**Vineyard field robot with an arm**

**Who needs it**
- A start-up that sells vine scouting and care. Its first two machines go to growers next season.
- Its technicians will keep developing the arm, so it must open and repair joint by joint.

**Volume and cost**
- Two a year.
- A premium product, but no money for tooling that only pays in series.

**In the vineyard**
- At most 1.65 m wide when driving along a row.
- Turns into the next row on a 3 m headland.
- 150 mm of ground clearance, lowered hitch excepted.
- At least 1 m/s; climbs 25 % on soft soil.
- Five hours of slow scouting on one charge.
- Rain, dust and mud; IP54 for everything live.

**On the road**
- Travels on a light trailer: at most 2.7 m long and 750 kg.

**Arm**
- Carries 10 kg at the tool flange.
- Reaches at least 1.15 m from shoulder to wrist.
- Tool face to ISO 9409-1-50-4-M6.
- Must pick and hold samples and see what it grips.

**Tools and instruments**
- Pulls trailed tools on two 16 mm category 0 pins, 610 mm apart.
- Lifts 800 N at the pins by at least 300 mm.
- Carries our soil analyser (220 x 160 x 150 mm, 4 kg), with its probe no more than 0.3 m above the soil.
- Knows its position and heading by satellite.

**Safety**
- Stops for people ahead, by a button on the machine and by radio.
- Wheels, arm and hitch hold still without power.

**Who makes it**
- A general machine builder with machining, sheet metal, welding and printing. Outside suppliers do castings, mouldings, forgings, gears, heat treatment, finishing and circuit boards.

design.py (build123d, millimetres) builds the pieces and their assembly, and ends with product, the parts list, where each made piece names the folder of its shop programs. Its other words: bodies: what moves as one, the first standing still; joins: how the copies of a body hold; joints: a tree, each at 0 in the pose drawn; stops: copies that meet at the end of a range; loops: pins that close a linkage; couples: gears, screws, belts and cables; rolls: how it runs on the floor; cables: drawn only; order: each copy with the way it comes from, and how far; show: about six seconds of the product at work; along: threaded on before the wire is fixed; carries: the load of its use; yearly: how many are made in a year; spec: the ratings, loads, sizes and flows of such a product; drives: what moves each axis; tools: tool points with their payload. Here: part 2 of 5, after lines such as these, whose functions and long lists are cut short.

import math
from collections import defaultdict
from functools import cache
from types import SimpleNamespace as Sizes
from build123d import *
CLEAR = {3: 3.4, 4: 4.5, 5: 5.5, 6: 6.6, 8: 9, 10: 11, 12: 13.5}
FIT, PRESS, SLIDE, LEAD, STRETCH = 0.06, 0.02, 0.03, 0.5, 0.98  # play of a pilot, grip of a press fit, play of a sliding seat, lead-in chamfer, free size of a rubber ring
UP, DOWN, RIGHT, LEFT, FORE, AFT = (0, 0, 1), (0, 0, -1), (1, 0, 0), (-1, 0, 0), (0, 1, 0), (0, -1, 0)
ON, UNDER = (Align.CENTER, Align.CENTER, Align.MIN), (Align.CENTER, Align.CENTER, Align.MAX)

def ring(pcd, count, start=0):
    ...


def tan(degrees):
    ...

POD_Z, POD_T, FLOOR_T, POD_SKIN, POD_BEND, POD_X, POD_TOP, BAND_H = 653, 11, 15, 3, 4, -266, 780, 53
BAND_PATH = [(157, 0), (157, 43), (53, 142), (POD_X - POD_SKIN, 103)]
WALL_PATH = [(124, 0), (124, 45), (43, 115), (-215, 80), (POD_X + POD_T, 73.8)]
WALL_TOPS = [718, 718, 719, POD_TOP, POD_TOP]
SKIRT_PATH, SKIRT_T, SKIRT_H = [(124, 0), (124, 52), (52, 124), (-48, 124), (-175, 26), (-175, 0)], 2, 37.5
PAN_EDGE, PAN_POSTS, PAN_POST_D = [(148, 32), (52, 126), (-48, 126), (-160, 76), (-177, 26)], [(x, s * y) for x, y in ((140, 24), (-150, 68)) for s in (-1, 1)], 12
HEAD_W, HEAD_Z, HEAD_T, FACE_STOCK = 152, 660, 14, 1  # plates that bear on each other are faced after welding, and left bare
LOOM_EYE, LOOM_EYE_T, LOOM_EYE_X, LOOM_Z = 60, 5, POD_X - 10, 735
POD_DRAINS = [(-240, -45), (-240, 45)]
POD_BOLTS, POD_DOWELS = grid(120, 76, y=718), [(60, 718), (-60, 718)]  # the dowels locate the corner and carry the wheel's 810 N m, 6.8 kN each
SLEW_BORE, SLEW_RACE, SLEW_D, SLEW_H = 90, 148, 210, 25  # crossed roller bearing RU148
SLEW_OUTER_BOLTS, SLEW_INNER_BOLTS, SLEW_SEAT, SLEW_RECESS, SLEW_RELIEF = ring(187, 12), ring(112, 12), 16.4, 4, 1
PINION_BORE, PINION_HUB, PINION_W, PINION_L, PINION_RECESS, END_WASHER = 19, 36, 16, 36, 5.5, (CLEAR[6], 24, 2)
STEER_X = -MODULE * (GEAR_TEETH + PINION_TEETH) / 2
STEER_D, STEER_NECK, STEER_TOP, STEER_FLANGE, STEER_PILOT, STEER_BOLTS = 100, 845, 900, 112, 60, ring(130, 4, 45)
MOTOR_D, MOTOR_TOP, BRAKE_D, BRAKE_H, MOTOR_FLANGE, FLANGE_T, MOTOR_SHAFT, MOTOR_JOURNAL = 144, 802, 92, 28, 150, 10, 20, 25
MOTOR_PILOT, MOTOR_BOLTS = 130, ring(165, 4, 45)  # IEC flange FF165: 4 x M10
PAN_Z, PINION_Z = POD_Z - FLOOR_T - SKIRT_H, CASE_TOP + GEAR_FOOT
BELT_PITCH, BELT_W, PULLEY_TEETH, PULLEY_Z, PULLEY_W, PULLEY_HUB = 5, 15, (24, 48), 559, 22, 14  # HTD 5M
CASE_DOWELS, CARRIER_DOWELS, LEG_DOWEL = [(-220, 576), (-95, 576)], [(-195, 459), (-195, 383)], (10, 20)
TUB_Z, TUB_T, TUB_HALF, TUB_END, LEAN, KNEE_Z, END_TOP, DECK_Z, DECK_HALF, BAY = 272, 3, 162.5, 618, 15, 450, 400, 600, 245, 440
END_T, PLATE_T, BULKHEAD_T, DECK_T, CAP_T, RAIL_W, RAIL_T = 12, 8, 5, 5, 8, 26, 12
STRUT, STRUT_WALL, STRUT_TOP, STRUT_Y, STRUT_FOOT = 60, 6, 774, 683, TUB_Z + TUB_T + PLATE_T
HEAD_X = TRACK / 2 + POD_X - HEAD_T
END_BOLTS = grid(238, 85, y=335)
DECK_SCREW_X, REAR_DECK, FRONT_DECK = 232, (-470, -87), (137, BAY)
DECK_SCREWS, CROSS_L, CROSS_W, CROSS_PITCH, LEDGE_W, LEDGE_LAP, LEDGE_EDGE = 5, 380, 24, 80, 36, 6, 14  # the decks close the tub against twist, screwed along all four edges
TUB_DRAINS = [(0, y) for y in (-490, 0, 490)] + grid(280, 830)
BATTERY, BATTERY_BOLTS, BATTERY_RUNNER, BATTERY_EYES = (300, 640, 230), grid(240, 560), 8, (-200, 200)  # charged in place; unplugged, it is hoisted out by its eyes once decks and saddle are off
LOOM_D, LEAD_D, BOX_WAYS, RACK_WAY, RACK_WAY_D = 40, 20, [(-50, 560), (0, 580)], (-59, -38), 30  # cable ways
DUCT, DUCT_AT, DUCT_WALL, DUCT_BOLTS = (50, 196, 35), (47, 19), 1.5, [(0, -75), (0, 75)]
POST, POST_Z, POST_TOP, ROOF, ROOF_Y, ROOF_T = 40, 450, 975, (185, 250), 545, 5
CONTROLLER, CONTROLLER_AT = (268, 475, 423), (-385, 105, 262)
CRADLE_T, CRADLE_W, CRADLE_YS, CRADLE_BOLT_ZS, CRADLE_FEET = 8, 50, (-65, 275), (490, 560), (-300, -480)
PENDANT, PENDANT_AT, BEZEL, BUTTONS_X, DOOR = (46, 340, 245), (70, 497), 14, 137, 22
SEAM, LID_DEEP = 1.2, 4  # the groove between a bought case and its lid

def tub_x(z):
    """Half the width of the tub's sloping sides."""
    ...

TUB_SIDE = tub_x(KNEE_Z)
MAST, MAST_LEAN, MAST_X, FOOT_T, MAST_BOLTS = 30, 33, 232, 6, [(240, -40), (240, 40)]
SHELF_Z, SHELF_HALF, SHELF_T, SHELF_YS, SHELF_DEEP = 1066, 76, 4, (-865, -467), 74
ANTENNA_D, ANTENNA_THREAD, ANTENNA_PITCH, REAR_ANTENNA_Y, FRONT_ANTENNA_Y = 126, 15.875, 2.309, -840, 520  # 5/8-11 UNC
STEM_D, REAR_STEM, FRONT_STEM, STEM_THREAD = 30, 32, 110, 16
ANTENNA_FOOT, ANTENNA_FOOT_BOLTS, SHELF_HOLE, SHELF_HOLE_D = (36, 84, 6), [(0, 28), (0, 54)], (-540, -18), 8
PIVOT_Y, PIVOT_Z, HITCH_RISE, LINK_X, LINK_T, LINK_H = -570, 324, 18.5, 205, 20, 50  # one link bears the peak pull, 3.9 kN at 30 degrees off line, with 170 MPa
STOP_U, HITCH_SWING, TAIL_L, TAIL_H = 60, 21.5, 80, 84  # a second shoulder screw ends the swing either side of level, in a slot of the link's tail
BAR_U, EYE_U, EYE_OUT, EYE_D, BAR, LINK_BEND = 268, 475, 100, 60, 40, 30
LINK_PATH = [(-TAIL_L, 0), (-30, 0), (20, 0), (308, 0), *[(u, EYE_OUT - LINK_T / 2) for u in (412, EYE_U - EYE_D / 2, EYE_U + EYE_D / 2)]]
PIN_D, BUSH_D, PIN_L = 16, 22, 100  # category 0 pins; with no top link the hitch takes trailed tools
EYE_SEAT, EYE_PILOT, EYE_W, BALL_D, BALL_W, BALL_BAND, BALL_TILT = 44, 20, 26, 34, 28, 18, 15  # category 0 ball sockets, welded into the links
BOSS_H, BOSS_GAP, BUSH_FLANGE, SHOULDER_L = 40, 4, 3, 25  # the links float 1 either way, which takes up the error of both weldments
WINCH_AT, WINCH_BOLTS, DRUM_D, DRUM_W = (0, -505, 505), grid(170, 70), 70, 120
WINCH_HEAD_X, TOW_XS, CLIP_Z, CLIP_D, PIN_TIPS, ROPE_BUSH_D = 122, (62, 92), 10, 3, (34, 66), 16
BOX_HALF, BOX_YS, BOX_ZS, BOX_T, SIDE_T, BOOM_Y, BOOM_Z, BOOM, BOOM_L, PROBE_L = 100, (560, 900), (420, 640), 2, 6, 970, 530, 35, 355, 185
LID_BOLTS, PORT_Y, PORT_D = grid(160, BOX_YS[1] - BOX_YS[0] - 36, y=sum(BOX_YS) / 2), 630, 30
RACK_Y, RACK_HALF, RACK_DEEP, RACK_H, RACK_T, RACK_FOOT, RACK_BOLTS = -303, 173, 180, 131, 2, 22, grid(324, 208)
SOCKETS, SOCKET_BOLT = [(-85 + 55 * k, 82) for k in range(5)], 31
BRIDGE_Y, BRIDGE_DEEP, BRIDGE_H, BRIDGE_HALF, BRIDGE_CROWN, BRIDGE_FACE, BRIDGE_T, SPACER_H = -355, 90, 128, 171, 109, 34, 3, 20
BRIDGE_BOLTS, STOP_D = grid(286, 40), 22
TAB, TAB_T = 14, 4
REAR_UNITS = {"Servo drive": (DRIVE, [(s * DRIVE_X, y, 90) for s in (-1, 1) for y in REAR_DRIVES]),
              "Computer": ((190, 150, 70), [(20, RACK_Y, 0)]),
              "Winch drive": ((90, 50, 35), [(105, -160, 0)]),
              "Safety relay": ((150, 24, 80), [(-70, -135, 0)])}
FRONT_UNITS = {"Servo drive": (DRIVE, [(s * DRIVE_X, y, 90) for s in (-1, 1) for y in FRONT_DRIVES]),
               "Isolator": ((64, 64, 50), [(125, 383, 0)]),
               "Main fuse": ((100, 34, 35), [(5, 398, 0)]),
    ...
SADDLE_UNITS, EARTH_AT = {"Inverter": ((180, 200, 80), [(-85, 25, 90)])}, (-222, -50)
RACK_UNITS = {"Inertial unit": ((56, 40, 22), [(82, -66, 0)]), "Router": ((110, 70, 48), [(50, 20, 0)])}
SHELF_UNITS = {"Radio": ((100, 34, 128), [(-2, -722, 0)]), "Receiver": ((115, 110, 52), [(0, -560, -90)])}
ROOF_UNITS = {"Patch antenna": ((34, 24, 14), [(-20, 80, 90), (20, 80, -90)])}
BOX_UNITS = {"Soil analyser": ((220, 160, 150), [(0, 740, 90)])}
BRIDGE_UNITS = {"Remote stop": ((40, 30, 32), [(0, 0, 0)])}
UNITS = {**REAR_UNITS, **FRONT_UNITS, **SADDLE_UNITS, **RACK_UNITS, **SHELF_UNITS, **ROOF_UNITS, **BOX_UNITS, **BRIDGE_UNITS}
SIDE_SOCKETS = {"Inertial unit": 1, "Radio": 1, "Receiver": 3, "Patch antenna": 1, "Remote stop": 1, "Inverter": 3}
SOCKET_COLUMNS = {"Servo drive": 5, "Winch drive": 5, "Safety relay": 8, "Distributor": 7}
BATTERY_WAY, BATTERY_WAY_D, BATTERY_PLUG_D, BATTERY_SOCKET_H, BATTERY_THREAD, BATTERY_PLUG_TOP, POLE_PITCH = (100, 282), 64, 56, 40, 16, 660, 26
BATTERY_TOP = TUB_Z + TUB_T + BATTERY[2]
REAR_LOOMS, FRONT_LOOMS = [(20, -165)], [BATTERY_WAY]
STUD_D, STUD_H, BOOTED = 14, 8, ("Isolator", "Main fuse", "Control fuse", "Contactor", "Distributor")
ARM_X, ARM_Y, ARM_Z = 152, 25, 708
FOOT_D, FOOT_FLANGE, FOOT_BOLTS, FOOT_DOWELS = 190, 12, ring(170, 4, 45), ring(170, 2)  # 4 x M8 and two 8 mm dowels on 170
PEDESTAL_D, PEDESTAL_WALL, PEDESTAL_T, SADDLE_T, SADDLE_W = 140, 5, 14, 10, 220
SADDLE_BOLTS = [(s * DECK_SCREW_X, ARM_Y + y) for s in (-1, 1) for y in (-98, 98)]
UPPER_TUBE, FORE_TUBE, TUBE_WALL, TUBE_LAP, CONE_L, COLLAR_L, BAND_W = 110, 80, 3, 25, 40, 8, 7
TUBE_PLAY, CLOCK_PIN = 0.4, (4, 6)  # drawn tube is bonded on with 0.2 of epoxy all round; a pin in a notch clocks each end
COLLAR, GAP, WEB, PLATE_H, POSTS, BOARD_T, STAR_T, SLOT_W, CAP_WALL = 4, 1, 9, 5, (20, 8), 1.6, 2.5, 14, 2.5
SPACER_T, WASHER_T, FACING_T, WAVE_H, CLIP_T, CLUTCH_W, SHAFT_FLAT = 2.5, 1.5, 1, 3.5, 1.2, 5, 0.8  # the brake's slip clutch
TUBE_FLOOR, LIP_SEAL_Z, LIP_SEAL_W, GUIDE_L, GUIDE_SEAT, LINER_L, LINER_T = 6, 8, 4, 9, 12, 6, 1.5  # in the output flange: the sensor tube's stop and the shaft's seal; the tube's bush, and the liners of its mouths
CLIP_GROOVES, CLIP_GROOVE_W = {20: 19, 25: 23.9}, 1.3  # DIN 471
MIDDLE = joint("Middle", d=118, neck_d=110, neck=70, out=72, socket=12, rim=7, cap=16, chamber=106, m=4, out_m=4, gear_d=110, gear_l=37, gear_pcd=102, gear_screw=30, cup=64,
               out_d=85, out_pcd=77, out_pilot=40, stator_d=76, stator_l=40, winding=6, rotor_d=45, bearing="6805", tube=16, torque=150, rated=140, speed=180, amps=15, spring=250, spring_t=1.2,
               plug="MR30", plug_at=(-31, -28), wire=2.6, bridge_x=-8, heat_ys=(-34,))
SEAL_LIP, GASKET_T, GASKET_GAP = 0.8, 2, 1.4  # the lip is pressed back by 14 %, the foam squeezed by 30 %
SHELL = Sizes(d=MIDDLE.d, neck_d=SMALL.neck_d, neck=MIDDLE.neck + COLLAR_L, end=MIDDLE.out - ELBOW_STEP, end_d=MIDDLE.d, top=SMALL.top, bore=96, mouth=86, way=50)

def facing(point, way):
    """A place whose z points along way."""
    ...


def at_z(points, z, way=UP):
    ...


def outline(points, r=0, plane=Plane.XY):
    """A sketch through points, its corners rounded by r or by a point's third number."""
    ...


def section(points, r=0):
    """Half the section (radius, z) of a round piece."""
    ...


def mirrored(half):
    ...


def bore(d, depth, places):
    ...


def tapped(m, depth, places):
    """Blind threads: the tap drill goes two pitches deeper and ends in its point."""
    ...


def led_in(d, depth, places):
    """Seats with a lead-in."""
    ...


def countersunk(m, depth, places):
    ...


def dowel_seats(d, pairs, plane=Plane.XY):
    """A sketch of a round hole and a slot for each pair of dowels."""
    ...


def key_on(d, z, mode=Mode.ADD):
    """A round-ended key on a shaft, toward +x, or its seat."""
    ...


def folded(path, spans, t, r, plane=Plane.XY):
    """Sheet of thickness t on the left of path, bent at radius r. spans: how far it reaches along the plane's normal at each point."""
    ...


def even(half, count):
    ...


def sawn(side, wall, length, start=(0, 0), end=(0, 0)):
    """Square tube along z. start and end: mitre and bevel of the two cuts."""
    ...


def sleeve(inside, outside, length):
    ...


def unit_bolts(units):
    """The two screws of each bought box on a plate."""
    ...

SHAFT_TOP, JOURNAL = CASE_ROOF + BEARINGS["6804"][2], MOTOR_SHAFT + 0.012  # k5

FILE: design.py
# ---------------------------------------------------------------- pod and its motors (on the top of its floor)
def make_floor_plate(stock=0):
    """The pod's floor before its seat is milled. stock: what is left in the motors' two pilot bores."""
    with BuildPart() as floor:
        with BuildSketch() as plan:
            Polygon(*BAND_PATH[1:], *[(x, -y) for x, y in reversed(BAND_PATH[1:])], align=None)
            offset(amount=-POD_SKIN, kind=Kind.INTERSECTION)
            fillet(plan.vertices(), 6)
        extrude(amount=-FLOOR_T)
        bore(MOTOR_PILOT + FIT - 2 * stock, FLOOR_T, [Pos()])
        bore(STEER_PILOT + FIT - 2 * stock, FLOOR_T, [Pos(STEER_X, 0)])
        bore(14, FLOOR_T, at_z(POD_DRAINS, 0))
    return floor.part


def make_pod_floor():  # the bearing's seat and both pilots are milled in one set-up after welding
    with BuildPart() as floor:
        add(make_floor_plate())
        led_in(SLEW_D + FIT, SLEW_RECESS, at_z([(0, 0)], -FLOOR_T, DOWN))
        bore(SLEW_RACE + 2, SLEW_RECESS + SLEW_RELIEF, at_z([(0, 0)], -FLOOR_T, DOWN))  # clears the inner ring
        bore(8, FLOOR_T, at_z(SLEW_OUTER_BOLTS + [(STEER_X + x, y) for x, y in STEER_BOLTS], 0))
        bore(10, FLOOR_T, at_z(MOTOR_BOLTS, 0))
        countersunk(6, FLOOR_T, at_z(PAN_POSTS, 0))
    return floor.part


def make_pod_band():
    return folded(BAND_PATH, even(BAND_H / 2, 4), POD_SKIN, POD_BEND)


def make_gear_skirt():
    return folded(SKIRT_PATH, even(SKIRT_H / 2, 6), SKIRT_T, POD_BEND)


def make_pod_wall(hand):
    with BuildPart() as wall:
        add(folded(WALL_PATH, [(0, top - POD_Z) for top in WALL_TOPS], POD_SKIN, POD_BEND))
        if hand < 0:
            mirror(about=Plane.XZ, mode=Mode.REPLACE)
    return wall.part


def joint_plate(low, high, t, hole):
    with BuildPart() as plate:
        extrude(outline([(-HEAD_W / 2, low), (HEAD_W / 2, low), (HEAD_W / 2, high), (-HEAD_W / 2, high)], 2, Plane.YZ), t)
        bore(hole, t, [facing((0, y, z), LEFT) for y, z in POD_BOLTS])
    return plate.part


def make_pod_end():
    with BuildPart() as end:
        add(joint_plate(POD_Z, POD_TOP, POD_T, 10))
        extrude(dowel_seats(LEG_DOWEL[0], [POD_DOWELS], Plane.YZ), POD_T, mode=Mode.SUBTRACT)
    return end.part


def motor_flange(side, pilot, bolts, m):
    with BuildPart() as flange:
        with BuildSketch() as square:
            Rectangle(side, side)
            chamfer(square.vertices(), 8)
            with Locations(*bolts):
                Circle(CLEAR[m] / 2, mode=Mode.SUBTRACT)
        extrude(amount=FLANGE_T)
        Cylinder(pilot / 2, 3, align=UNDER)
    return flange.part


MOTOR_STUDS = [(x, 78, z) for x, z in ((-22, 82), (4, 97), (30, 82))]  # the middle one's boot stays under the wider body
STEER_STUDS = [(-66, y, z) for y, z in ((18, 160), (18, 186), (18, 212))]
MOTOR_STUD, STEER_STUD = (10, 8), (8, 6)  # diameter, and height above the terminal board
MOTOR_SOCKET, STEER_SOCKET = (82, 0, 128), (-68, -16, 228)


def make_traction_motor():
    high, r = MOTOR_TOP - POD_Z, MOTOR_D / 2
    with BuildPart() as motor:
        add(motor_flange(MOTOR_FLANGE, MOTOR_PILOT, MOTOR_BOLTS, 10))
        revolve(section([(0, 0), (r, 0), (r, 30), (r - 3, 30), (r - 3, 105), (r, 105), (r, high - 14, 4), (r - 14, high, 3), (0, high)]), Axis.Z)
        with Locations((0, 0, 105)), PolarLocations(r - 3, 4):
            Cylinder(8, high - 117, align=ON)
        with Locations((4, 58, 92)):
            Box(84, 24, 44)  # terminal board
        with Locations(*[facing(p, FORE) for p in MOTOR_STUDS]):
            Cylinder(MOTOR_STUD[0] / 2, MOTOR_STUD[1] + 2, align=UNDER)
        with Locations(MOTOR_SOCKET):
            Cylinder(8, 20, align=UNDER)  # encoder and brake socket
            with Locations((-6, 0, -10)):
                Box(34, 26, 26, align=UNDER)
        bore(MOTOR_JOURNAL + FIT, high + 3, [Pos(0, 0, high)])
        bore(80.5, 90.2, [Pos(0, 0, 115.1)])
    return motor.part


def make_traction_brake():
    with BuildPart() as brake:
        r = BRAKE_D / 2
        revolve(section([(0, 0), (r, 0), (r, 10), (r - 2, 10), (r - 2, 13), (r, 13), (r - 2, BRAKE_H, 3), (16, BRAKE_H), (16, BRAKE_H - 4), (0, BRAKE_H - 4)]), Axis.Z)
        bore(9, 4, at_z(ring(66, 3), BRAKE_H))
    return brake.part


def make_traction_rotor():  # it runs in the motor's own bearings only; the pulley stops on its shoulder
    with BuildPart() as rotor:
        r, big, low = JOURNAL / 2, MOTOR_JOURNAL / 2, PULLEY_Z - POD_Z
        shoulder = low + PULLEY_W + PULLEY_HUB
        revolve(section([(0, low), (r - LEAD, low), (r, low + LEAD), (r, shoulder), (big, shoulder), (big, 25), (40, 25), (40, 115), (big, 115), (big, 140), (0, 140)]), Axis.Z)
        key_on(MOTOR_SHAFT, low + 14, Mode.SUBTRACT)
    return rotor.part


def make_steering_motor():
    high, r = STEER_NECK - POD_Z, STEER_D / 2
    with BuildPart() as motor:
        add(motor_flange(STEER_FLANGE, STEER_PILOT, STEER_BOLTS, 8))
        revolve(section([(0, 0), (r, 0), (r, 88), (r + 3, 88), (r + 3, 104), (r - 2, 104), (r - 2, high), (0, high)]), Axis.Z)
        bore(25 + FIT, 63, at_z([(0, 0)], -3, DOWN))
        bore(50.5, 20.2, [Pos(0, 0, 40.1)])
    return motor.part


def make_steering_head():
    low, high, r = STEER_NECK - POD_Z, STEER_TOP - POD_Z, STEER_D / 2 + 2
    with BuildPart() as head:
        revolve(section([(0, low), (r, low), (r, high - 16), (r - 1, high - 16), (r - 1, high, 3), (0, high)]), Axis.Z)
        with Locations((0, 0, 104)), PolarLocations(r, 4, 15):
            Cylinder(3, high - 110, align=ON)  # tie rods
        with Locations((-55, 18, 190)):
            Box(10, 30, 88)  # terminal board
        with Locations((-45, 18, 215)):
            Box(14, 30, 38)
        with Locations(*[facing(p, LEFT) for p in STEER_STUDS]):
            Cylinder(STEER_STUD[0] / 2, STEER_STUD[1] + 2, align=UNDER)
        with Locations(facing(STEER_SOCKET, LEFT)):
            Cylinder(8, 22, align=UNDER)  # encoder and brake socket
    return head.part


STEER_END = PINION_Z + PINION_RECESS + 0.3 - POD_Z


def make_steering_output():
    low, shoulder = STEER_END, PINION_Z + PINION_L - POD_Z
    with BuildPart() as shaft:
        r = (PINION_BORE - 0.02) / 2
        revolve(section([(0, low), (r - LEAD, low), (r, low + LEAD), (r, shoulder), (12.5, shoulder), (12.5, 20), (25, 20), (25, 40), (12.5, 40), (12.5, 58), (0, 58)]), Axis.Z)
        key_on(PINION_BORE, low + 14)
        bore(6, 16, at_z([(0, 0)], low, DOWN))
    return shaft.part


# ---------------------------------------------------------------- frame (at the ground, under the middle of the robot)
def deck_bolts(ys):
    """The screws along a deck's two sides."""
    first, last = max(ys[0], -BAY) + 20, ys[1] - 20
    return [(s * DECK_SCREW_X, first + (last - first) * k / (DECK_SCREWS - 1)) for s in (-1, 1) for k in range(DECK_SCREWS)]


def cross_bolts(y):
    return [(CROSS_PITCH * (k - DECK_SCREWS // 2), y) for k in range(DECK_SCREWS)]


CROSS_Y, LEDGE_Y = BAY - BULKHEAD_T - CROSS_W / 2, SADDLE_W / 2 - LEDGE_LAP + LEDGE_W - LEDGE_EDGE


def deck_screws(ys):
    s = math.copysign(1, ys[0])
    return at_z(deck_bolts(ys) + cross_bolts(s * CROSS_Y) + cross_bolts(ARM_Y + s * LEDGE_Y), DECK_T)


def cradle_screws():
    return [facing((TUB_T - TUB_SIDE, y, z), RIGHT) for y in CRADLE_YS for z in CRADLE_BOLT_ZS]


def make_tub():
    side = [(TUB_HALF, TUB_Z, TUB_END), (tub_x(END_TOP), END_TOP, TUB_END), (TUB_SIDE, KNEE_Z, 545), (TUB_SIDE, DECK_Z - TUB_T, BAY), (DECK_HALF, DECK_Z - TUB_T, BAY)]
    rows = [(-x, z, y) for x, z, y in reversed(side)] + side
    with BuildPart() as tub:
        add(folded([row[:2] for row in rows], [(-row[2], row[2]) for row in rows], TUB_T, 4, Plane.XZ))
        bore(CLEAR[6], TUB_T, at_z(deck_bolts(REAR_DECK) + deck_bolts(FRONT_DECK), DECK_Z))
        bore(CLEAR[8], TUB_T, at_z(SADDLE_BOLTS, DECK_Z) + at_z(BATTERY_BOLTS, TUB_Z + TUB_T) + cradle_screws())
        bore(12, TUB_T, at_z(TUB_DRAINS, TUB_Z + TUB_T))
    return tub.part


def make_flange_rail():  # under the tub's rim; it holds the threads of decks and saddle
    right = lambda bolts: at_z([(0, y) for x, y in bolts if x > 0], 0)
    with BuildPart() as rail:
        Box(RAIL_W, 2 * BAY, RAIL_T, align=UNDER)
        bore(6, RAIL_T, right(deck_bolts(REAR_DECK) + deck_bolts(FRONT_DECK)))
        bore(8, RAIL_T, right(SADDLE_BOLTS))
    return rail.part


def make_cross_bar(width, edge):
    """A bar under a deck's end, with the threads at edge from its +y side. It is"""
    with BuildPart() as bar:
        with Locations((0, edge - width / 2)):
            Box(CROSS_L, width, RAIL_T, align=UNDER)
        bore(6, RAIL_T, at_z(cross_bolts(0), 0))
    return bar.part


def make_bulkhead():
    inside = TUB_T / math.cos(math.radians(LEAN)) + 0.1
    low = TUB_Z + TUB_T
    with BuildPart() as wall:
        extrude(outline(mirrored([(tub_x(low) - inside, low, 10), (TUB_SIDE - inside, KNEE_Z, 20), (TUB_SIDE - inside, DECK_Z, 3)]), plane=Plane.XZ), BULKHEAD_T / 2, both=True)
        bore(CLEAR[8], BULKHEAD_T, [facing((x, BULKHEAD_T / 2, WINCH_AT[2] + z), FORE) for x, z in WINCH_BOLTS])
    return wall.part


def end_plate(t, hole):
    with BuildPart() as plate:
        extrude(outline(mirrored([(TUB_HALF, TUB_Z), (tub_x(END_TOP), END_TOP)]), 6, Plane.XZ), t, dir=AFT)
        bore(hole, t, [facing((x, 0, z), FORE) for x, z in END_BOLTS])
    return plate.part


def make_tub_end():
    return end_plate(END_T, 12)


def make_tool_plate():
    return end_plate(PLATE_T, CLEAR[12])


def make_tow_lug():
    with BuildPart() as lug:
        extrude(outline([(0, 282), (-75, 282, 18), (-75, 322, 18), (-14, 392), (0, 392)], plane=Plane.YZ), PLATE_T / 2, both=True)
        bore(PIN_D + 0.5, PLATE_T, [facing((PLATE_T / 2, -52, 305), RIGHT)])
    return lug.part


def make_strut_foot():
    with BuildPart() as plate:
        with BuildSketch():
            RectangleRounded(300, 88, 6)
        extrude(amount=PLATE_T)
    return plate.part


def strut_x(z):
    """The middle of a strut, which lies along the inside of the tub."""
    return tub_x(z) - (TUB_T + STRUT / 2) / math.cos(math.radians(LEAN))


def strut_y(z):
    return STRUT_Y - (STRUT_TOP - z) * tan(LEAN)


def strut_plane(hand):
    """The foot of the right front (hand 1) or right rear (-1) strut."""
    return Plane((strut_x(STRUT_FOOT), hand * strut_y(STRUT_FOOT), STRUT_FOOT), (1, 0, -tan(LEAN)), (tan(LEAN), hand * tan(LEAN), 1))


def strut_cut(hand):
    """Length, and the mitre and bevel that make both ends level."""
    plane = strut_plane(hand)
    return (STRUT_TOP - STRUT_FOOT) / plane.z_dir.Z, tuple(math.degrees(math.atan(-way.Z / plane.z_dir.Z)) for way in (plane.x_dir, plane.y_dir))


def make_strut(hand):
    length, cut = strut_cut(hand)
    return sawn(STRUT, STRUT_WALL, length, cut, cut)


TIE_Z = END_TOP - PLATE_T


def make_strut_tie():  # it closes the tub's end into a box, and takes the wheels' moment from the struts to the bulkhead
    slant = math.cos(math.radians(LEAN))
    wall, strut, y = tub_x(TIE_Z) - TUB_T / slant - 0.1, strut_x(TIE_Z) - STRUT / 2 / slant, strut_y(TIE_Z) - STRUT / 2 - 6
    with BuildPart() as tie:
        extrude(outline(mirrored([(wall, BAY), (wall, y), (strut, y, 2), (strut, TUB_END)])), PLATE_T)
    return tie.part


def make_head_plate():
    with BuildPart() as plate:
        add(joint_plate(HEAD_Z, STRUT_TOP, HEAD_T, CLEAR[10]))
        bore(LEG_DOWEL[0] - PRESS, HEAD_T, [facing((0, y, z), LEFT) for y, z in POD_DOWELS])
    return plate.part


def make_loom_eye():  # the leads to a pod pass through it
    half = LOOM_EYE / 2
    with BuildPart() as eye:
        extrude(outline([(-half, -half), (half, -half, half - 2), (half, half, half - 2), (-half, half)]), LOOM_EYE_T)
        Hole(LOOM_D / 2)
    return eye.part


def make_gusset():
    flank = lambda z: (strut_x(z) + STRUT / 2 / math.cos(math.radians(LEAN)), z)
    with BuildPart() as gusset:
        extrude(outline([flank(625), (HEAD_X, HEAD_Z + 4), (HEAD_X, 745), flank(745)], plane=Plane.XZ), PLATE_T / 2, both=True)
    return gusset.part


def top_plate(x1, t, hole):
    with BuildPart() as plate:
        extrude(outline([(205, -52), (x1, -52), (x1, 52), (205, 52)], 6), t)
        bore(hole, t, at_z(MAST_BOLTS, t))
    return plate.part


def make_strut_cap():
    return top_plate(HEAD_X + HEAD_T - 1, CAP_T, 8)


BOSS_L = LINK_X - BOSS_GAP - tub_x(PIVOT_Z)


def make_pivot_boss():  # for the pivot and the stop; both bosses are drilled in line after welding
    with BuildPart() as boss:
        Box(BOSS_H, BOSS_H + STOP_U, 2 * BOSS_L, align=UNDER)
        split(bisect_by=Plane((0, 0, -BOSS_L), z_dir=(-tan(LEAN), 0, 1)), keep=Keep.TOP)
        tapped(12, 17, at_z(ring(STOP_U, 2, 90), 0))
    return boss.part


def make_antenna_post():
    return sawn(POST, 3, POST_TOP - POST_Z)


def make_post_roof():
    with BuildPart() as roof:
        with BuildSketch():
            RectangleRounded(*ROOF, 6)
        extrude(amount=ROOF_T)
        bore(CLEAR[8], ROOF_T, at_z([(0, FRONT_ANTENNA_Y - ROOF_Y)], ROOF_T))
        bore(4, ROOF_T, at_z(unit_bolts(ROOF_UNITS), ROOF_T))
    return roof.part


def deck(ys, threads, looms, way):
    with BuildPart() as plate:
        extrude(outline(mirrored([(DECK_HALF, ys[0]), (DECK_HALF, ys[1])]), 6), DECK_T)
        countersunk(6, DECK_T, deck_screws(ys))
        bore(4, DECK_T, at_z(threads, DECK_T))
        bore(way, DECK_T, at_z(looms, DECK_T))
    return plate.part


def make_rear_deck():
    return deck(REAR_DECK, unit_bolts(REAR_UNITS) + [(x, RACK_Y + y) for x, y in RACK_BOLTS], REAR_LOOMS, LEAD_D)


def make_front_deck():
    return deck(FRONT_DECK, unit_bolts(FRONT_UNITS), FRONT_LOOMS, BATTERY_WAY_D)


def make_saddle():
    with BuildPart() as plate:
        with BuildSketch():
            with Locations((0, ARM_Y)):
                RectangleRounded(2 * DECK_HALF, SADDLE_W, 6)
        extrude(amount=SADDLE_T)
        bore(CLEAR[8], SADDLE_T, at_z(SADDLE_BOLTS, SADDLE_T))
        bore(4, SADDLE_T, at_z(unit_bolts(SADDLE_UNITS) + [(DUCT_AT[0] + x, DUCT_AT[1] + y) for x, y in DUCT_BOLTS], SADDLE_T))
        bore(6, SADDLE_T, at_z([EARTH_AT], SADDLE_T))  # left bare for the earth lug
        bore(LOOM_D, SADDLE_T, at_z([(ARM_X, ARM_Y)], SADDLE_T))
    return plate.part


def make_earth_lug():
    with BuildPart() as lug:
        add(sleeve(6.4, 12, 1))
        with Locations((-5, 0, 0)):
            Box(6, 5, 1, align=(Align.MAX, Align.CENTER, Align.MIN))
        with Locations(facing((-10, 0, 2.8), LEFT)):
            Cylinder(2.6, 9, align=ON)
    return lug.part


PEDESTAL_L = ARM_Z - PEDESTAL_T - DECK_Z - SADDLE_T


def make_pedestal():
    return sleeve(PEDESTAL_D - 2 * PEDESTAL_WALL, PEDESTAL_D, PEDESTAL_L)


def pedestal_ring(t):
    return sleeve(90, FOOT_D + 4, t)


def make_pedestal_top():  # faced, tapped and reamed after welding
    with BuildPart() as plate:
        add(pedestal_ring(PEDESTAL_T))
        bore(8, PEDESTAL_T, at_z(FOOT_BOLTS, PEDESTAL_T))
        bore(8 - PRESS, PEDESTAL_T, at_z(FOOT_DOWELS, PEDESTAL_T))
    return plate.part


def make_cradle():
    low = CONTROLLER_AT[2] - CRADLE_T
    with BuildPart() as cradle:
        add(folded([(CRADLE_FEET[1] - 30, low), (-TUB_SIDE, low), (-TUB_SIDE, CRADLE_BOLT_ZS[1] + 20)], even(CRADLE_W / 2, 3), CRADLE_T, 15, Plane.XZ))
        bore(8, CRADLE_T, [facing((-TUB_SIDE, 0, z), RIGHT) for z in CRADLE_BOLT_ZS])
        bore(CLEAR[8], CRADLE_T, at_z([(x, 0) for x in CRADLE_FEET], low, DOWN))
    return cradle.part


# ---------------------------------------------------------------- mast
MAST_Z = STRUT_TOP + CAP_T + FOOT_T
MAST_L, MAST_CUTS = (MAST_X - SHELF_HALF) / math.sin(math.radians(MAST_LEAN)), ((-MAST_LEAN, 0), (90 - MAST_LEAN, 0))


def make_mast_foot():
    return top_plate(275, FOOT_T, CLEAR[8])


def make_mast_leg():
    return sawn(MAST, 2, MAST_L, *MAST_CUTS)


def make_shelf():
    rear, front = SHELF_YS
    with BuildPart() as shelf:
        add(folded([(SHELF_HALF, -SHELF_DEEP), (SHELF_HALF, 0), (-SHELF_HALF, 0), (-SHELF_HALF, -SHELF_DEEP)], [(-front, -rear)] * 4, SHELF_T, 4, Plane.XZ))
        for end, leg in ((rear, -STRUT_Y - 30), (front, -STRUT_Y + 30)):
            extrude(outline([(end, -12), (leg, -SHELF_DEEP), (end, -SHELF_DEEP)], plane=Plane.YZ), SHELF_HALF, both=True, mode=Mode.SUBTRACT)
        bore(CLEAR[6], SHELF_T, at_z([(x, REAR_ANTENNA_Y + y) for x, y in ANTENNA_FOOT_BOLTS], 0))
        bore(SHELF_HOLE_D, 2 * SHELF_HALF, [facing((SHELF_HALF, *SHELF_HOLE), RIGHT)])
        bore(4, SHELF_T, at_z(unit_bolts(SHELF_UNITS), 0))
    return shelf.part


def make_antenna_foot():
    width, length, t = ANTENNA_FOOT
    with BuildPart() as foot:
        with BuildSketch(), Locations((0, (length - width) / 2)):
            RectangleRounded(width, length, 6)
        extrude(amount=t)
        countersunk(8, t, at_z([(0, 0)], 0, DOWN))
        bore(CLEAR[6], t, at_z(ANTENNA_FOOT_BOLTS, t))
    return foot.part

def stem_section(length):
    r, thread, top = STEM_D / 2, ANTENNA_THREAD / 2, length + STEM_THREAD
    return [(0, 0), (r - LEAD, 0), (r, LEAD), (r, length - 1), (r - 1, length), (thread - 1.7, length), (thread - 1.7, length + 4), (thread, length + 4), (thread, top - 1.5), (thread - 1.5, top), (0, top)]


def make_antenna_stem(length):
    with BuildPart() as stem:
        revolve(section(stem_section(length)), Axis.Z)
        tapped(8, 18, at_z([(0, 0)], 0, DOWN))
    return stem.part


def make_antenna_base():
    with BuildPart() as base:
        r = ANTENNA_D / 2
        revolve(section([(0, 19), (ANTENNA_THREAD / 2, 19), (ANTENNA_THREAD / 2, 0), (14, 0), (14, 11), (17, 11), (17, 26), (42, 30), (44, 38), (r, 40), (r, 43), (0, 43)]), Axis.Z)
        with BuildSketch():
            RegularPolygon(15, 6, major_radius=False)
            Circle(12, mode=Mode.SUBTRACT)
        extrude(amount=9)
        bore(5, 3, at_z(ring(106, 6, 30), 38, DOWN))  # the screws of its shell
        with Locations((32, 0, 30)):
            Cylinder(5, 14, align=UNDER)  # TNC socket
    return base.part


def make_antenna_dome():
    with BuildPart() as dome:
        revolve(section([(0, 43), (ANTENNA_D / 2 - 3, 43), (ANTENNA_D / 2 - 10, 50), (42, 66, 22), (0, 68)]), Axis.Z)
    return dome.part


def make_whip():
    with BuildPart() as whip:
        revolve(section([(0, 0), (5, 0), (5, 16), (2.5, 24), (2, 86), (0, 86)]), Axis.Z)
    return whip.part


# ---------------------------------------------------------------- hitch
def make_hitch_link(bored=True):
    eye, play = EYE_OUT + LINK_T / 2, 0.25
    sweep = HITCH_SWING - math.degrees(play / STOP_U)
    with BuildPart() as link:
        add(folded(LINK_PATH, even(TAIL_H / 2, 2) + even(LINK_H / 2, 3) + even(EYE_D / 2, 2), LINK_T, LINK_BEND))
        for end, r in ((0, LINK_H / 2 - 1), (-1, EYE_D / 2 - 1)):
            fillet(link.edges().filter_by(Axis.Y).group_by(Axis.X)[end], r)
        bore(BUSH_D, LINK_T, [facing((0, LINK_T, 0), FORE)])
        bore(EYE_SEAT + 0.3 if bored else EYE_PILOT, LINK_T, [facing((EYE_U, eye, 0), FORE)])
        with BuildSketch(Plane.XZ):
            SlotArc(CenterArc((0, 0), STOP_U, 180 - sweep, 2 * sweep, mode=Mode.PRIVATE), PIN_D + 2 * play)
        extrude(amount=-LINK_T, mode=Mode.SUBTRACT)
    return link.part


def make_crossbar():
    return sawn(BAR, 3, 2 * LINK_X)


def make_rope_lug():
    with BuildPart() as lug:
        extrude(outline([(-15, 0), (15, 0), (15, 36, 14), (-15, 36, 14)], plane=Plane.XZ), PLATE_T / 2, both=True)
        bore(ROPE_BUSH_D, PLATE_T, [facing((0, PLATE_T / 2, 20), FORE)])
    return lug.part


def make_rope_bush():
    r = ROPE_BUSH_D / 2 + PRESS
    with BuildPart() as bush:
        revolve(section([(5, PLATE_T + 2, 2.4), (r + 2, PLATE_T + 2), (r + 2, PLATE_T), (r, PLATE_T), (r, LEAD), (r - LEAD, 0), (5, 0, 2.4)]), Axis.Z)
    return bush.part


BUSH_SECTION = [(PIN_D / 2 + 0.1, -BUSH_FLANGE), (16, -BUSH_FLANGE), (16, 0), ((BUSH_D + 0.04) / 2, 0), ((BUSH_D + 0.04) / 2, LINK_T - LEAD), (BUSH_D / 2 - LEAD, LINK_T), (PIN_D / 2 + 0.1, LINK_T)]
PIN_SECTION = [(0, 0), (PIN_D / 2 - 2, 0), (PIN_D / 2, 5), (PIN_D / 2, PIN_L - 1), (PIN_D / 2 - 1, PIN_L), (0, PIN_L)]
HANDLE_Z = PIN_L - 8


def make_pivot_bush():
    with BuildPart() as bush:
        revolve(section(BUSH_SECTION), Axis.Z)
    return bush.part


def make_hitch_eye():  # the socket, closed round its ball
    with BuildPart() as eye:
        Cylinder(EYE_SEAT / 2, EYE_W)
        chamfer(eye.edges().filter_by(GeomType.CIRCLE), 1)
        Sphere((BALL_D + 0.1) / 2, mode=Mode.SUBTRACT)
        for s in (-1, 1):
            revolve(section([(0, s * BALL_BAND / 2), (BALL_D / 2 - 2, s * BALL_BAND / 2), (BALL_D / 2 + 1, s * EYE_W / 2), (0, s * EYE_W / 2)]), Axis.Z, mode=Mode.SUBTRACT)
    return eye.part


def make_hitch_ball():
    with BuildPart() as ball:
        Sphere(BALL_D / 2)
        Cylinder(BALL_D, BALL_W, mode=Mode.INTERSECT)
        Hole((PIN_D + 0.25) / 2)
    return ball.part


def make_hitch_pin():
    with BuildPart() as pin:
        revolve(section(PIN_SECTION), Axis.Z)
        bore(6 - PRESS, PIN_D, [facing((PIN_D / 2, 0, HANDLE_Z), RIGHT)])
        bore(CLIP_D + 0.5, PIN_D, [facing((PIN_D / 2, 0, CLIP_Z), RIGHT)])
    return pin.part


def make_pin_clip():  # its bent leg is drawn 0.1 into the pin, on which it presses
    with BuildPart() as clip:
        with BuildLine() as wire:
            FilletPolyline((20, 0), (-32, 0), (-32, 13), (-18.3, 13), (-9.3, 4), (0, 13.3), (9.3, 4), (17, 11.7), radius=3)
        with BuildSketch(Plane(wire.line @ 0, z_dir=wire.line % 0)):
            Circle(CLIP_D / 2)
        sweep()
    return clip.part


def make_pivot_screw():
    with BuildPart() as screw:
        grip = SHOULDER_L
        revolve(section([(0, -14), (6, -14), (6, 0), (PIN_D / 2, 0), (PIN_D / 2, grip), (13, grip), (13, grip + 11), (0, grip + 11)]), Axis.Z)
        with BuildSketch(Plane.XY.offset(grip + 11)):
            RegularPolygon(4, 6, major_radius=False)
        extrude(amount=-6, mode=Mode.SUBTRACT)
    return screw.part


def make_winch():
    back = -BAY - WINCH_AT[1]
    with BuildPart() as winch:
        with Locations((0, back, 0)):
            Box(200, 14, 96, align=(Align.CENTER, Align.MAX, Align.CENTER))
        for side, length in ((-1, 48), (1, 80)):
            inner = DRUM_W / 2 + 0.2
            revolve(outline([(side * inner, 0), (side * inner, 58, 2), (side * (inner + 16), 58, 4), (side * (inner + 16), 46), (side * (inner + length), 46, 12), (side * (inner + length), 0)]), Axis.X)
        with Locations(facing((-WINCH_HEAD_X, 0, 0), LEFT)):
            Cylinder(30, 36)  # limit switches and position sensor, geared to the drum
        bore(20 + FIT, DRUM_W + 30, [facing((DRUM_W / 2 + 15, 0, 0), RIGHT)])
        bore(8, 14, [facing((x, back, z), FORE) for x, z in WINCH_BOLTS])
    return winch.part


def make_winch_drum():  # the rope that lies on it is drawn as its ridges
    half, r = DRUM_W / 2, DRUM_D / 2
    coils = [(r - 2 * (k % 2), 3 - half + 3 * k) for k in range(int(DRUM_W / 3) - 1)]
    with BuildPart() as drum:
        revolve(section([(0, -half - 14), (10, -half - 14), (10, -half), (48, -half), (48, 3 - half), *coils, (48, half - 3), (48, half), (10, half), (10, half + 14), (0, half + 14)]), Axis.Z)
    return drum.part


# ---------------------------------------------------------------- front unit
def make_box_side():
    (rear, front), (low, high), back = BOX_YS, BOX_ZS, TUB_END + END_T + PLATE_T
    arm = [(front, BOOM_Z - 28), (BOOM_Y + 45, BOOM_Z - 28, 12), (BOOM_Y + 45, BOOM_Z + 28, 12), (front, BOOM_Z + 28)]
    with BuildPart() as side:
        extrude(outline([(back, 285), (700, 285, 20), (front, low - 8, 20), *arm, (front, high), (rear, high), (rear, low - 8, 6), (back, low - 8)], plane=Plane.YZ), SIDE_T / 2, both=True)
    return side.part


def make_box_shell():
    (rear, front), (low, high) = BOX_YS, BOX_ZS
    with BuildPart() as shell:
        add(folded([(rear + 30, high), (rear, high), (rear, low), (front, low), (front, high), (front - 30, high)], even(BOX_HALF, 6), BOX_T, 2, Plane.YZ))
        bore(CLEAR[5], BOX_T, at_z(LID_BOLTS, high))
        bore(CLEAR[4], BOX_T, at_z(unit_bolts(BOX_UNITS), low, DOWN))
        bore(LEAD_D, BOX_T, [facing((x, y, z), way) for (x, z), y, way in zip(BOX_WAYS, BOX_YS, (AFT, FORE))])
    return shell.part


def make_box_lid():
    with BuildPart() as lid:
        extrude(outline(mirrored([(BOX_HALF + 18, BOX_YS[0] - 4), (BOX_HALF + 18, BOX_YS[1] + 4)]), 14), BOX_T)
        bore(CLEAR[5], BOX_T, at_z(LID_BOLTS, BOX_T))
        bore(PORT_D, BOX_T, at_z([(0, PORT_Y)], BOX_T))
    return lid.part


def make_port_plug():
    with BuildPart() as plug:
        r = PORT_D / 2
        revolve(section([(0, -BOX_T - 3), (r - 1, -BOX_T - 3), (r + 1, -BOX_T), (r, -BOX_T), (r, 0), (r + 9, 0), (r + 9, 14, 4), (0, 14)]), Axis.Z)
    return plug.part


def make_boom_bar():
    return sawn(BAR, 3, 2 * BOX_HALF)


def make_scanner_pad():
    with BuildPart() as pad:
        with BuildSketch():
            RectangleRounded(56 + 2 * TAB, 30, 4)
        extrude(amount=PLATE_T)
        bore(4, PLATE_T, at_z(ring(56 + TAB, 2), PLATE_T))
    return pad.part


def make_boom():
    with BuildPart() as boom:
        add(sawn(BOOM, 2, BOOM_L))
        bore(10, BOOM, [facing((0, BOOM / 2, BOOM_L - 30), FORE)])
    return boom.part


def make_probe_tube():
    return sawn(MAST, 2, PROBE_L)


def make_probe_plate():
    with BuildPart() as plate:
        with BuildSketch():
            RectangleRounded(50 + 2 * TAB, 50, 4)
        extrude(amount=SIDE_T)
        bore(4, SIDE_T, at_z(ring(50 + TAB, 2), SIDE_T))
    return plate.part


def make_soil_sensor():
    return boxed(50, 50, 55)


def make_scanner():
    with BuildPart() as scanner:
        add(boxed(56, 56, 42))
        revolve(section([(0, 40), (26, 40), (23, 72), (0, 72)]), Axis.Z)
    return scanner.part


def make_scanner_cap():
    with BuildPart() as cap:
        revolve(section([(0, 72), (25, 72), (25, 86, 5), (0, 86)]), Axis.Z)
    return cap.part


# ---------------------------------------------------------------- electrics
def boxed(length, width, height, fins=0):
    """A bought box with a screw tab at each end."""
    with BuildPart() as box:
        with BuildSketch():
            RectangleRounded(length, width, 4)
        extrude(amount=height)
        chamfer(box.edges().group_by(Axis.Z)[-1], 1.5)
        with BuildSketch():
            RectangleRounded(length + 2 * TAB, min(width - 8, 24), 3)
            with Locations(*ring(length + TAB, 2)):
                Circle(CLEAR[4] / 2, mode=Mode.SUBTRACT)
        extrude(amount=TAB_T)
        if fins:
            with Locations((0, 0, height)), GridLocations(1, (width - 12) / fins, 1, fins):
                Box(length, (width - 12) / fins / 2, 8, align=UNDER, mode=Mode.SUBTRACT)
    return box.part


def seam(plane, width, height, r):
    """The groove round a case of that section, where its lid parts from it."""
    with BuildPart() as groove:
        with BuildSketch(plane):
            Rectangle(width + 2, height + 2)
            RectangleRounded(width - 2 * SEAM, height - 2 * SEAM, r, mode=Mode.SUBTRACT)
        extrude(amount=SEAM / 2, both=True)
    return groove.part


def unit_sockets(name):
    """The sockets or studs of a bought box: in rows on its top or, for those in SIDE_SOCKETS, in its side."""
    length, width, height = UNITS[name][0]
    if name in SIDE_SOCKETS:
        return [(34 * (k - SIDE_SOCKETS[name] // 2), width / 2 + 8, height / 2) for k in range(SIDE_SOCKETS[name])]
    columns = SOCKET_COLUMNS.get(name, min(6, max(3, length // 25)))
    return [(length * ((k + 0.5) / columns - 0.5), y, height + STUD_H) for k in range(columns) for y in ((-width / 4, width / 4) if width > 65 else (0,))]


def make_unit(name):
    size = UNITS[name][0]
    with BuildPart() as unit:
        add(boxed(*size, fins=int(size[1] / 14) if name in ("Computer", "Converter", "Inverter") else 0))
        with Locations(*[facing(p, FORE if name in SIDE_SOCKETS else UP) for p in unit_sockets(name)]):
            Cylinder(4 if name in SIDE_SOCKETS and name != "Inverter" else STUD_D / 2, 18, align=UNDER)
        if name in ("Receiver", "Remote stop"):
            add(seam(Plane.XY.offset(size[2] - LID_DEEP), *size[:2], 3), mode=Mode.SUBTRACT)
        if name == "Radio":
            add(seam(Plane((0, size[1] / 2 - LID_DEEP, size[2] / 2), RIGHT, AFT), size[0], size[2], 2), mode=Mode.SUBTRACT)
        if name == "Isolator":
            with Locations((0, 18, size[2])):
                Box(50, 10, 22, align=ON)
    return unit.part


def make_battery():
    width, length, high = BATTERY
    with BuildPart() as battery:
        with BuildSketch(Plane.XY.offset(BATTERY_RUNNER)):
            RectangleRounded(width, length, 12)
        extrude(amount=high - BATTERY_RUNNER)
        with Locations(*{(x, 0) for x, y in BATTERY_BOLTS}):
            Box(36, length - 40, BATTERY_RUNNER, align=ON)
        with Locations((*BATTERY_WAY, high)):
            Cylinder(BATTERY_PLUG_D / 2 + 4, BATTERY_SOCKET_H, align=ON)
        bore(BATTERY_PLUG_D, BATTERY_THREAD, at_z([BATTERY_WAY], high + BATTERY_SOCKET_H))
        with Locations(*[facing((0, y, high + 20), RIGHT) for y in BATTERY_EYES]):
            Torus(20, 5)
        bore(8, 20, at_z(BATTERY_BOLTS, 0, DOWN))
    return battery.part


BATTERY_PLUG_Z = BATTERY_TOP + BATTERY_SOCKET_H


def make_battery_plug():  # its coupling sleeve and its insert are drawn as one
    r, high = BATTERY_PLUG_D / 2, BATTERY_PLUG_TOP - BATTERY_PLUG_Z
    with BuildPart() as plug:
        revolve(section([(0, -BATTERY_THREAD), (r - 1, -BATTERY_THREAD), (r, 1 - BATTERY_THREAD), (r, high - 40), (r + 4, high - 38), (r + 4, high - STUD_H, 3), (0, high - STUD_H)]), Axis.Z)
        with Locations((0, 0, high)):
            with PolarLocations(r + 7, 10):
                Cylinder(5, 40, align=UNDER, mode=Mode.SUBTRACT)  # grip
            with GridLocations(POLE_PITCH, 1, 2, 1):
                Cylinder(9, STUD_H, align=UNDER)  # glands
    return plug.part


def make_boot(lead, d=STUD_D, deep=STUD_H - 0.5):
    """It is stretched over a stud's insulator, and its roof closes on the lead; without a lead it is a cap. Drawn free."""
    r = STRETCH * d / 2 - 0.1
    with BuildPart() as boot:
        revolve(section([(r, -deep), (r + 1.5, -deep), (r + 1.5, 2, 1.5), (lead / 2, 2), (lead / 2, 0), (r, 0)]), Axis.Z)
    return boot.part


def make_duct():
    width, length, high = DUCT
    inside = width / 2 - DUCT_WALL
    with BuildPart() as duct:
        extrude(outline(mirrored([(inside, DUCT_WALL), (inside, high - DUCT_WALL), (6, high - DUCT_WALL), (6, high), (width / 2, high), (width / 2, 0)]), plane=Plane.XZ), length / 2, both=True)
        with Locations((0, 0, 10)), GridLocations(1, 24, 1, length // 24 - 1):
            Box(width, 8, high, align=ON, mode=Mode.SUBTRACT)
        bore(CLEAR[4], DUCT_WALL, at_z(DUCT_BOLTS, DUCT_WALL))
    return duct.part


def make_rack():
    half, top = RACK_DEEP / 2, RACK_H - RACK_T
    with BuildPart() as rack:
        add(folded([(-half - RACK_FOOT, 0), (-half, 0), (-half, top), (half, top), (half, 0), (half + RACK_FOOT, 0)], even(RACK_HALF, 6), RACK_T, 2, Plane.YZ))
        with BuildSketch(Plane.XZ.offset(half)):
            with Locations(*SOCKETS):
                RectangleRounded(19, 46, 2)
        extrude(amount=RACK_T, mode=Mode.SUBTRACT)
        bore(CLEAR[3], RACK_T, socket_screws(0))
        bore(CLEAR[4], RACK_T, at_z(RACK_BOLTS, RACK_T))
        bore(CLEAR[5], RACK_T, at_z([(x, y + BRIDGE_Y - RACK_Y) for x, y in BRIDGE_BOLTS], RACK_H))
        bore(CLEAR[4], RACK_T, at_z(unit_bolts(RACK_UNITS), RACK_H))
        bore(RACK_WAY_D, RACK_T, at_z([RACK_WAY], RACK_H))
    return rack.part


def socket_screws(lift):
    return [facing((x, -RACK_DEEP / 2 - RACK_T - lift, z + dz), AFT) for x, z in SOCKETS for dz in (-SOCKET_BOLT, SOCKET_BOLT)]


def make_panel_socket():
    with BuildPart() as socket:
        with BuildSketch():
            RectangleRounded(26, 72, 4)
        extrude(amount=4)
        with BuildSketch(Plane.XY.offset(4)):
            RectangleRounded(22, 52, 4)
        extrude(amount=22)
        with Locations((0, 12, 20)):
            Box(26, 8, 18)  # latch
        Box(18, 44, 14, align=UNDER)
        bore(CLEAR[3], 4, at_z([(0, -SOCKET_BOLT), (0, SOCKET_BOLT)], 4))
    return socket.part


BRIDGE_SIDE = Plane(((BRIDGE_HALF + BRIDGE_CROWN) / 2, 0, BRIDGE_H / 2), (BRIDGE_CROWN - BRIDGE_HALF, 0, BRIDGE_H), (BRIDGE_H, 0, BRIDGE_HALF - BRIDGE_CROWN)).location


def make_bridge():
    foot = BRIDGE_HALF - 42
    with BuildPart() as bridge:
        add(folded(mirrored([(foot, 0), (BRIDGE_HALF, 0), (BRIDGE_CROWN, BRIDGE_H)]), even(BRIDGE_DEEP / 2 - BRIDGE_T, 6), BRIDGE_T, 3, Plane.XZ))
        bore(CLEAR[5], BRIDGE_T, at_z(BRIDGE_BOLTS, BRIDGE_T))
        bore(STOP_D + 0.4, BRIDGE_T, at_z([(0, 0)], BRIDGE_H))
        bore(CLEAR[4], BRIDGE_T, [BRIDGE_SIDE * spot for spot in at_z(unit_bolts(BRIDGE_UNITS), 0)])
    return bridge.part


def make_bridge_face():
    with BuildPart() as face:
        half = [(BRIDGE_CROWN, BRIDGE_H, 6), (BRIDGE_HALF, 0, 6), (BRIDGE_HALF - BRIDGE_FACE, 0), (BRIDGE_CROWN - 19, BRIDGE_H - BRIDGE_FACE, 25)]
        extrude(outline(mirrored(half), plane=Plane.XZ), BRIDGE_T / 2, both=True)
    return face.part


def make_stop_button():
    with BuildPart() as button:
        revolve(section([(0, -34), (STOP_D / 2 - 1, -34), (STOP_D / 2 - 1, -14), (STOP_D / 2, -14), (STOP_D / 2, 0), (15, 0), (15, 14), (19, 30), (19, 42, 4), (0, 42)]), Axis.Z)
    return button.part


def controller_feet():
    return [(x - CONTROLLER_AT[0], y - CONTROLLER_AT[1]) for x in CRADLE_FEET for y in CRADLE_YS]


def make_controller():
    deep, wide, high = CONTROLLER
    with BuildPart() as case:
        with BuildSketch():
            RectangleRounded(deep, wide, 14)
        extrude(amount=high)
        fillet(case.edges().group_by(Axis.Z)[-1], 8)
        with Locations((0, 0, high)):
            Box(22, 160, 26, align=ON)  # handle
            Box(22, 128, 16, align=ON, mode=Mode.SUBTRACT)
        with Locations((0, 0, 250)), GridLocations(22, wide, 7, 2):
            Box(8, 6, 110, mode=Mode.SUBTRACT)  # vents
        add(seam(Plane((DOOR - deep / 2, 0, high / 2), FORE, RIGHT), wide, high, 7), mode=Mode.SUBTRACT)
        bore(8, 16, at_z(controller_feet(), 0, DOWN))
    return case.part


def make_pendant():
    deep, wide, high = PENDANT
    with BuildPart() as pendant:
        with BuildSketch():
            RectangleRounded(wide, high, 16)
        extrude(amount=deep)
        chamfer(pendant.edges().group_by(Axis.Z)[-1], 5)
        with Locations((-22, 0, deep)):
            Box(256, 196, 3, align=UNDER, mode=Mode.SUBTRACT)
        add(seam(Plane.XY.offset(deep - BEZEL), wide, high, 15), mode=Mode.SUBTRACT)
        with GridLocations(wide, 56, 2, 4):
            Box(14, 10, 18, align=ON, mode=Mode.SUBTRACT)  # screw pockets
        with Locations((BUTTONS_X, 85, deep)):
            Cylinder(7, 2, align=ON)  # power button
    return pendant.part


def make_pendant_screen():
    with BuildPart() as screen:
        Box(255, 195, 2, align=UNDER)
    return screen.part


def make_pendant_stop():
    with BuildPart() as button:
        revolve(section([(0, 0), (20, 0), (20, 6), (11, 8), (11, 14), (18, 16), (18, 28, 6), (0, 28)]), Axis.Z)
    return button.part


# ---------------------------------------------------------------- arm joints
def neck_place(length):
    """The face of a housing's neck, z outward."""
    return Plane((length, 0, 0), (0, 1, 0), RIGHT).location


def radial(j, d):
    """The six screws round a socket of joint size j, on diameter d."""
    return [facing((x, y, -j.socket / 2), (x, y, 0)) for x, y in ring(d, 6)]


def socket(j, place, outside=None):
    """The seat of an output flange or tube end, with the countersunk holes in the wall round it."""
    led_in(j.socket_d, j.socket, [place])
    countersunk(j.m, 10, [place * spot for spot in radial(j, outside or j.neck_d)])


def spigot_d(tube):
    return tube - 2 * TUBE_WALL - TUBE_PLAY


def clock_pin(tube, shoulder):
    """The outer end of the pin in a tube's spigot, under the rubber band."""
    return facing((0, 0.2 - tube / 2, shoulder + BAND_W / 2), AFT)


def tee(j, end_d, stock=0):
    """The outside of a cast housing: a barrel with a neck. stock: what the casting has more on its three faces."""
    with BuildPart() as body:
        revolve(section([(0, j.end - stock), (end_d / 2 - stock * (j.d - end_d) / 12, j.end - stock), (j.d / 2, j.end + 6), (j.d / 2, j.top + stock), (0, j.top + stock)]), Axis.Z)
        with BuildSketch(Plane.YZ):
            Circle(j.neck_d / 2)
        extrude(amount=j.neck + stock)
        fillet([e for e in body.edges() if e.geom_type == GeomType.BSPLINE], 4)
    return body.part


def housing_bore(j):
    """The stepped bore, from the output to the cap: gear, front bearing, stator, electronics."""
    gear, lip, race, stator, room = j.gear_d / 2, j.race_d / 2 - 2, j.race_seat / 2, j.stator_d / 2, j.chamber / 2
    return [(gear + LEAD, j.end), (gear, j.end + LEAD), (gear, j.seat), (lip, j.seat), (lip, j.front_z), (race, j.front_z), (race, j.seat + WEB - LEAD), (race + LEAD, j.seat + WEB),
            (stator - 3, j.seat + WEB), (stator - 3, j.stator_z), (stator, j.stator_z), (stator, j.floor - LEAD), (stator + LEAD, j.floor), (room, j.floor), (room, j.top - LEAD), (room + LEAD, j.top)]


def slot_ends(j):
    return -4, j.socket_d / 2 - 3 - SLOT_W / 2


def make_housing(j):
    low, high = slot_ends(j)
    with BuildPart() as housing:
        add(tee(j, j.end_d))
        revolve(section([(0, j.end), *housing_bore(j), (0, j.top)]), Axis.Z, mode=Mode.SUBTRACT)
        socket(j, neck_place(j.neck))
        with BuildSketch(Plane.YZ.offset(j.slot_x)):  # cable way
            with Locations((0, (low + high) / 2)):
                SlotCenterToCenter(high - low, SLOT_W, rotation=90)
        extrude(amount=j.neck, mode=Mode.SUBTRACT)
        tapped(j.m, 2.5 * j.m, at_z(j.gear_bolts, j.seat, DOWN))
        tapped(3, 7, at_z(j.posts, j.floor))
    return housing.part


def shell_bore():
    r, deep = MIDDLE.socket_d / 2, SHELL.end + MIDDLE.socket
    return [(r + LEAD, SHELL.end), (r, SHELL.end + LEAD), (r, deep), (SHELL.bore / 2, deep), (SHELL.bore / 2, SHELL.top - 24), (SHELL.mouth / 2, SHELL.top - 24),
            (SHELL.mouth / 2, SHELL.top - POSTS[1]), (MIDDLE.chamber / 2, SHELL.top - POSTS[1]), (MIDDLE.chamber / 2, SHELL.top)]


SHELL_SEAT = Plane((0, 0, SHELL.end), RIGHT, DOWN).location * Rot(0, 0, 30)


def make_elbow_shell():  # the forearm's tube is bonded straight on its neck
    neck, r = neck_place(SHELL.neck), spigot_d(FORE_TUBE) / 2
    with BuildPart() as shell:
        add(tee(SHELL, SHELL.end_d))
        revolve(outline([(0, 0), (0, r), (TUBE_LAP - LEAD, r), (TUBE_LAP, r - LEAD), (TUBE_LAP, 0)], plane=Plane((SHELL.neck, 0, 0))), Axis.X)
        revolve(section([(0, SHELL.end), *shell_bore(), (0, SHELL.top)]), Axis.Z, mode=Mode.SUBTRACT)
        socket(MIDDLE, SHELL_SEAT, SHELL.d)
        bore(SHELL.way, SHELL.neck + TUBE_LAP, [neck * Pos(0, 0, TUBE_LAP)])
        bore(CLOCK_PIN[0] - PRESS, FORE_TUBE / 2, [neck * clock_pin(FORE_TUBE, 0)])
        tapped(3, 7, at_z(MIDDLE.posts, SHELL.top - POSTS[1]))
    return shell.part


def make_cap(j):
    r, lip = j.d / 2, j.chamber / 2 - 0.2
    with BuildPart() as cap:
        revolve(section([(0, j.cap), (r - 7, j.cap - 1, 5), (r - 0.5, 5, 3), (r, GASKET_GAP), (lip, GASKET_GAP), (lip, -3), (lip - 1.4, -3), (lip - 1.4, 3), (r - 9, j.cap - 1 - CAP_WALL), (0, j.cap - CAP_WALL)]), Axis.Z)
        with Locations(*j.posts):  # the bosses run into the roof, so the screws' wells are shut to the inside
            Cylinder(4.5, j.cap - CAP_WALL - 0.5, align=ON)
        bore(CLEAR[3], j.cap, at_z(j.posts, j.cap))
        bore(6.5, j.cap - 4, at_z(j.posts, j.cap))
    return cap.part


def make_gasket(j):  # drawn at its free thickness
    return sleeve(j.chamber + 1, j.d - 1, GASKET_T)


def plug_end(j):
    """The section of the end that goes into a socket, from its inside to its shoulder."""
    r, low = (j.socket_d - FIT) / 2, 0.5 - j.socket
    return [(j.socket_d / 2 - j.rim, low), (r - LEAD, low), (r, low + LEAD), (r, 0)]


def flange_section(j):
    """The pilot holds the rotor shaft's seal; under it the sensor tube stops on the floor."""
    pilot, seal, hole, top = (j.out_pilot - FIT) / 2, j.lip_seal_d / 2, (j.tube_seat + SLIDE) / 2, LIP_SEAL_Z + LIP_SEAL_W + LEAD
    return [(hole, -2), (j.socket_d / 2 - j.rim, -2), *plug_end(j), (j.neck_d / 2 - 2, 0), (j.neck_d / 2 - 2, COLLAR), (pilot, COLLAR), (pilot, top - LEAD), (pilot - LEAD, top),
            (seal + LEAD, top), (seal, top - LEAD), (seal, LIP_SEAL_Z), (seal - 2, LIP_SEAL_Z), (seal - 2, TUBE_FLOOR), (hole + 0.3, TUBE_FLOOR), (hole, TUBE_FLOOR - 0.3)]


def make_output_flange(j):
    with BuildPart() as flange:
        revolve(section(flange_section(j)), Axis.Z)
        bore(CLEAR[j.out_m], COLLAR + 2, at_z(j.out_bolts, COLLAR))
        bore(j.m, j.rim + 1, radial(j, j.socket_d))
    return flange.part


def make_seal(j):  # drawn free: it is stretched on the flange, and its lip rubs on the housing
    inside, r, high = STRETCH * (j.neck_d - 4) / 2, j.end_d / 2 - 0.5, COLLAR + GAP
    with BuildPart() as seal:
        revolve(section([(inside, 0), (j.neck_d / 2 + 0.8, 0), (r + 0.8, high - 1.8), (r + 0.8, high - 0.3), (r, high - 0.3), (r, high + SEAL_LIP), (r - 0.8, high + SEAL_LIP), (r - 1.3, high - 0.3), (inside, high - 0.3)]), Axis.Z)
    return seal.part


def make_lip_seal(j):  # with the sealed front bearing it shuts the gear's grease in; drawn free, its lip 0.15 into the shaft
    r, lip = j.lip_seal_d / 2 + 0.1, j.nose / 2 - 0.15
    with BuildPart() as seal:
        revolve(section([(lip + 0.8, 0), (r, 0), (r, LIP_SEAL_W), (r - 1, LIP_SEAL_W), (r - 1, 1.2), (lip + 1.6, 1.2), (lip + 1.1, 3.4), (lip + 0.4, 3.4), (lip, 2.8)]), Axis.Z)
    return seal.part


def shaft_section(j):
    """From the nose that runs in the seal, past the wave generator and both bearings, to the seat of the sensor tube's bush."""
    r, nose, hole, seat, low, high = j.journal / 2 + 0.005, j.nose / 2, j.tube / 2 + 1, j.guide / 2 + 1, TUBE_FLOOR + 1 - j.out, j.shaft_top
    return [(hole, low), (nose - LEAD, low), (nose, low + 1), (nose, j.seat - 12), (r, j.seat - 11), (r, j.seat + WEB), (r + 1.5, j.seat + WEB), (r + 1.5, j.rotor_z - 3), (r + 3, j.rotor_z - 3), (r + 3, j.rotor_z),
            (r + 1.5, j.rotor_z), (r + 1.5, j.rear_z), (r, j.rear_z), (r, high - LEAD), (r - LEAD, high), (seat + 0.3, high), (seat, high - 0.3), (seat, high - GUIDE_SEAT), (hole, high - GUIDE_SEAT - 0.2)]


def make_rotor_shaft(j):  # its flat drives the clutch's washers
    with BuildPart() as shaft:
        revolve(section(shaft_section(j)), Axis.Z)
        with Locations((0, 0, j.clip_z)):
            add(sleeve(CLIP_GROOVES[j.journal], j.journal + 2, CLIP_GROOVE_W), mode=Mode.SUBTRACT)
        with Locations((j.journal / 2 - SHAFT_FLAT, 0, j.clutch_z - LEAD)):
            Box(j.journal, j.journal, POSTS[0], align=(Align.MIN, Align.CENTER, Align.MIN), mode=Mode.SUBTRACT)
    return shaft.part
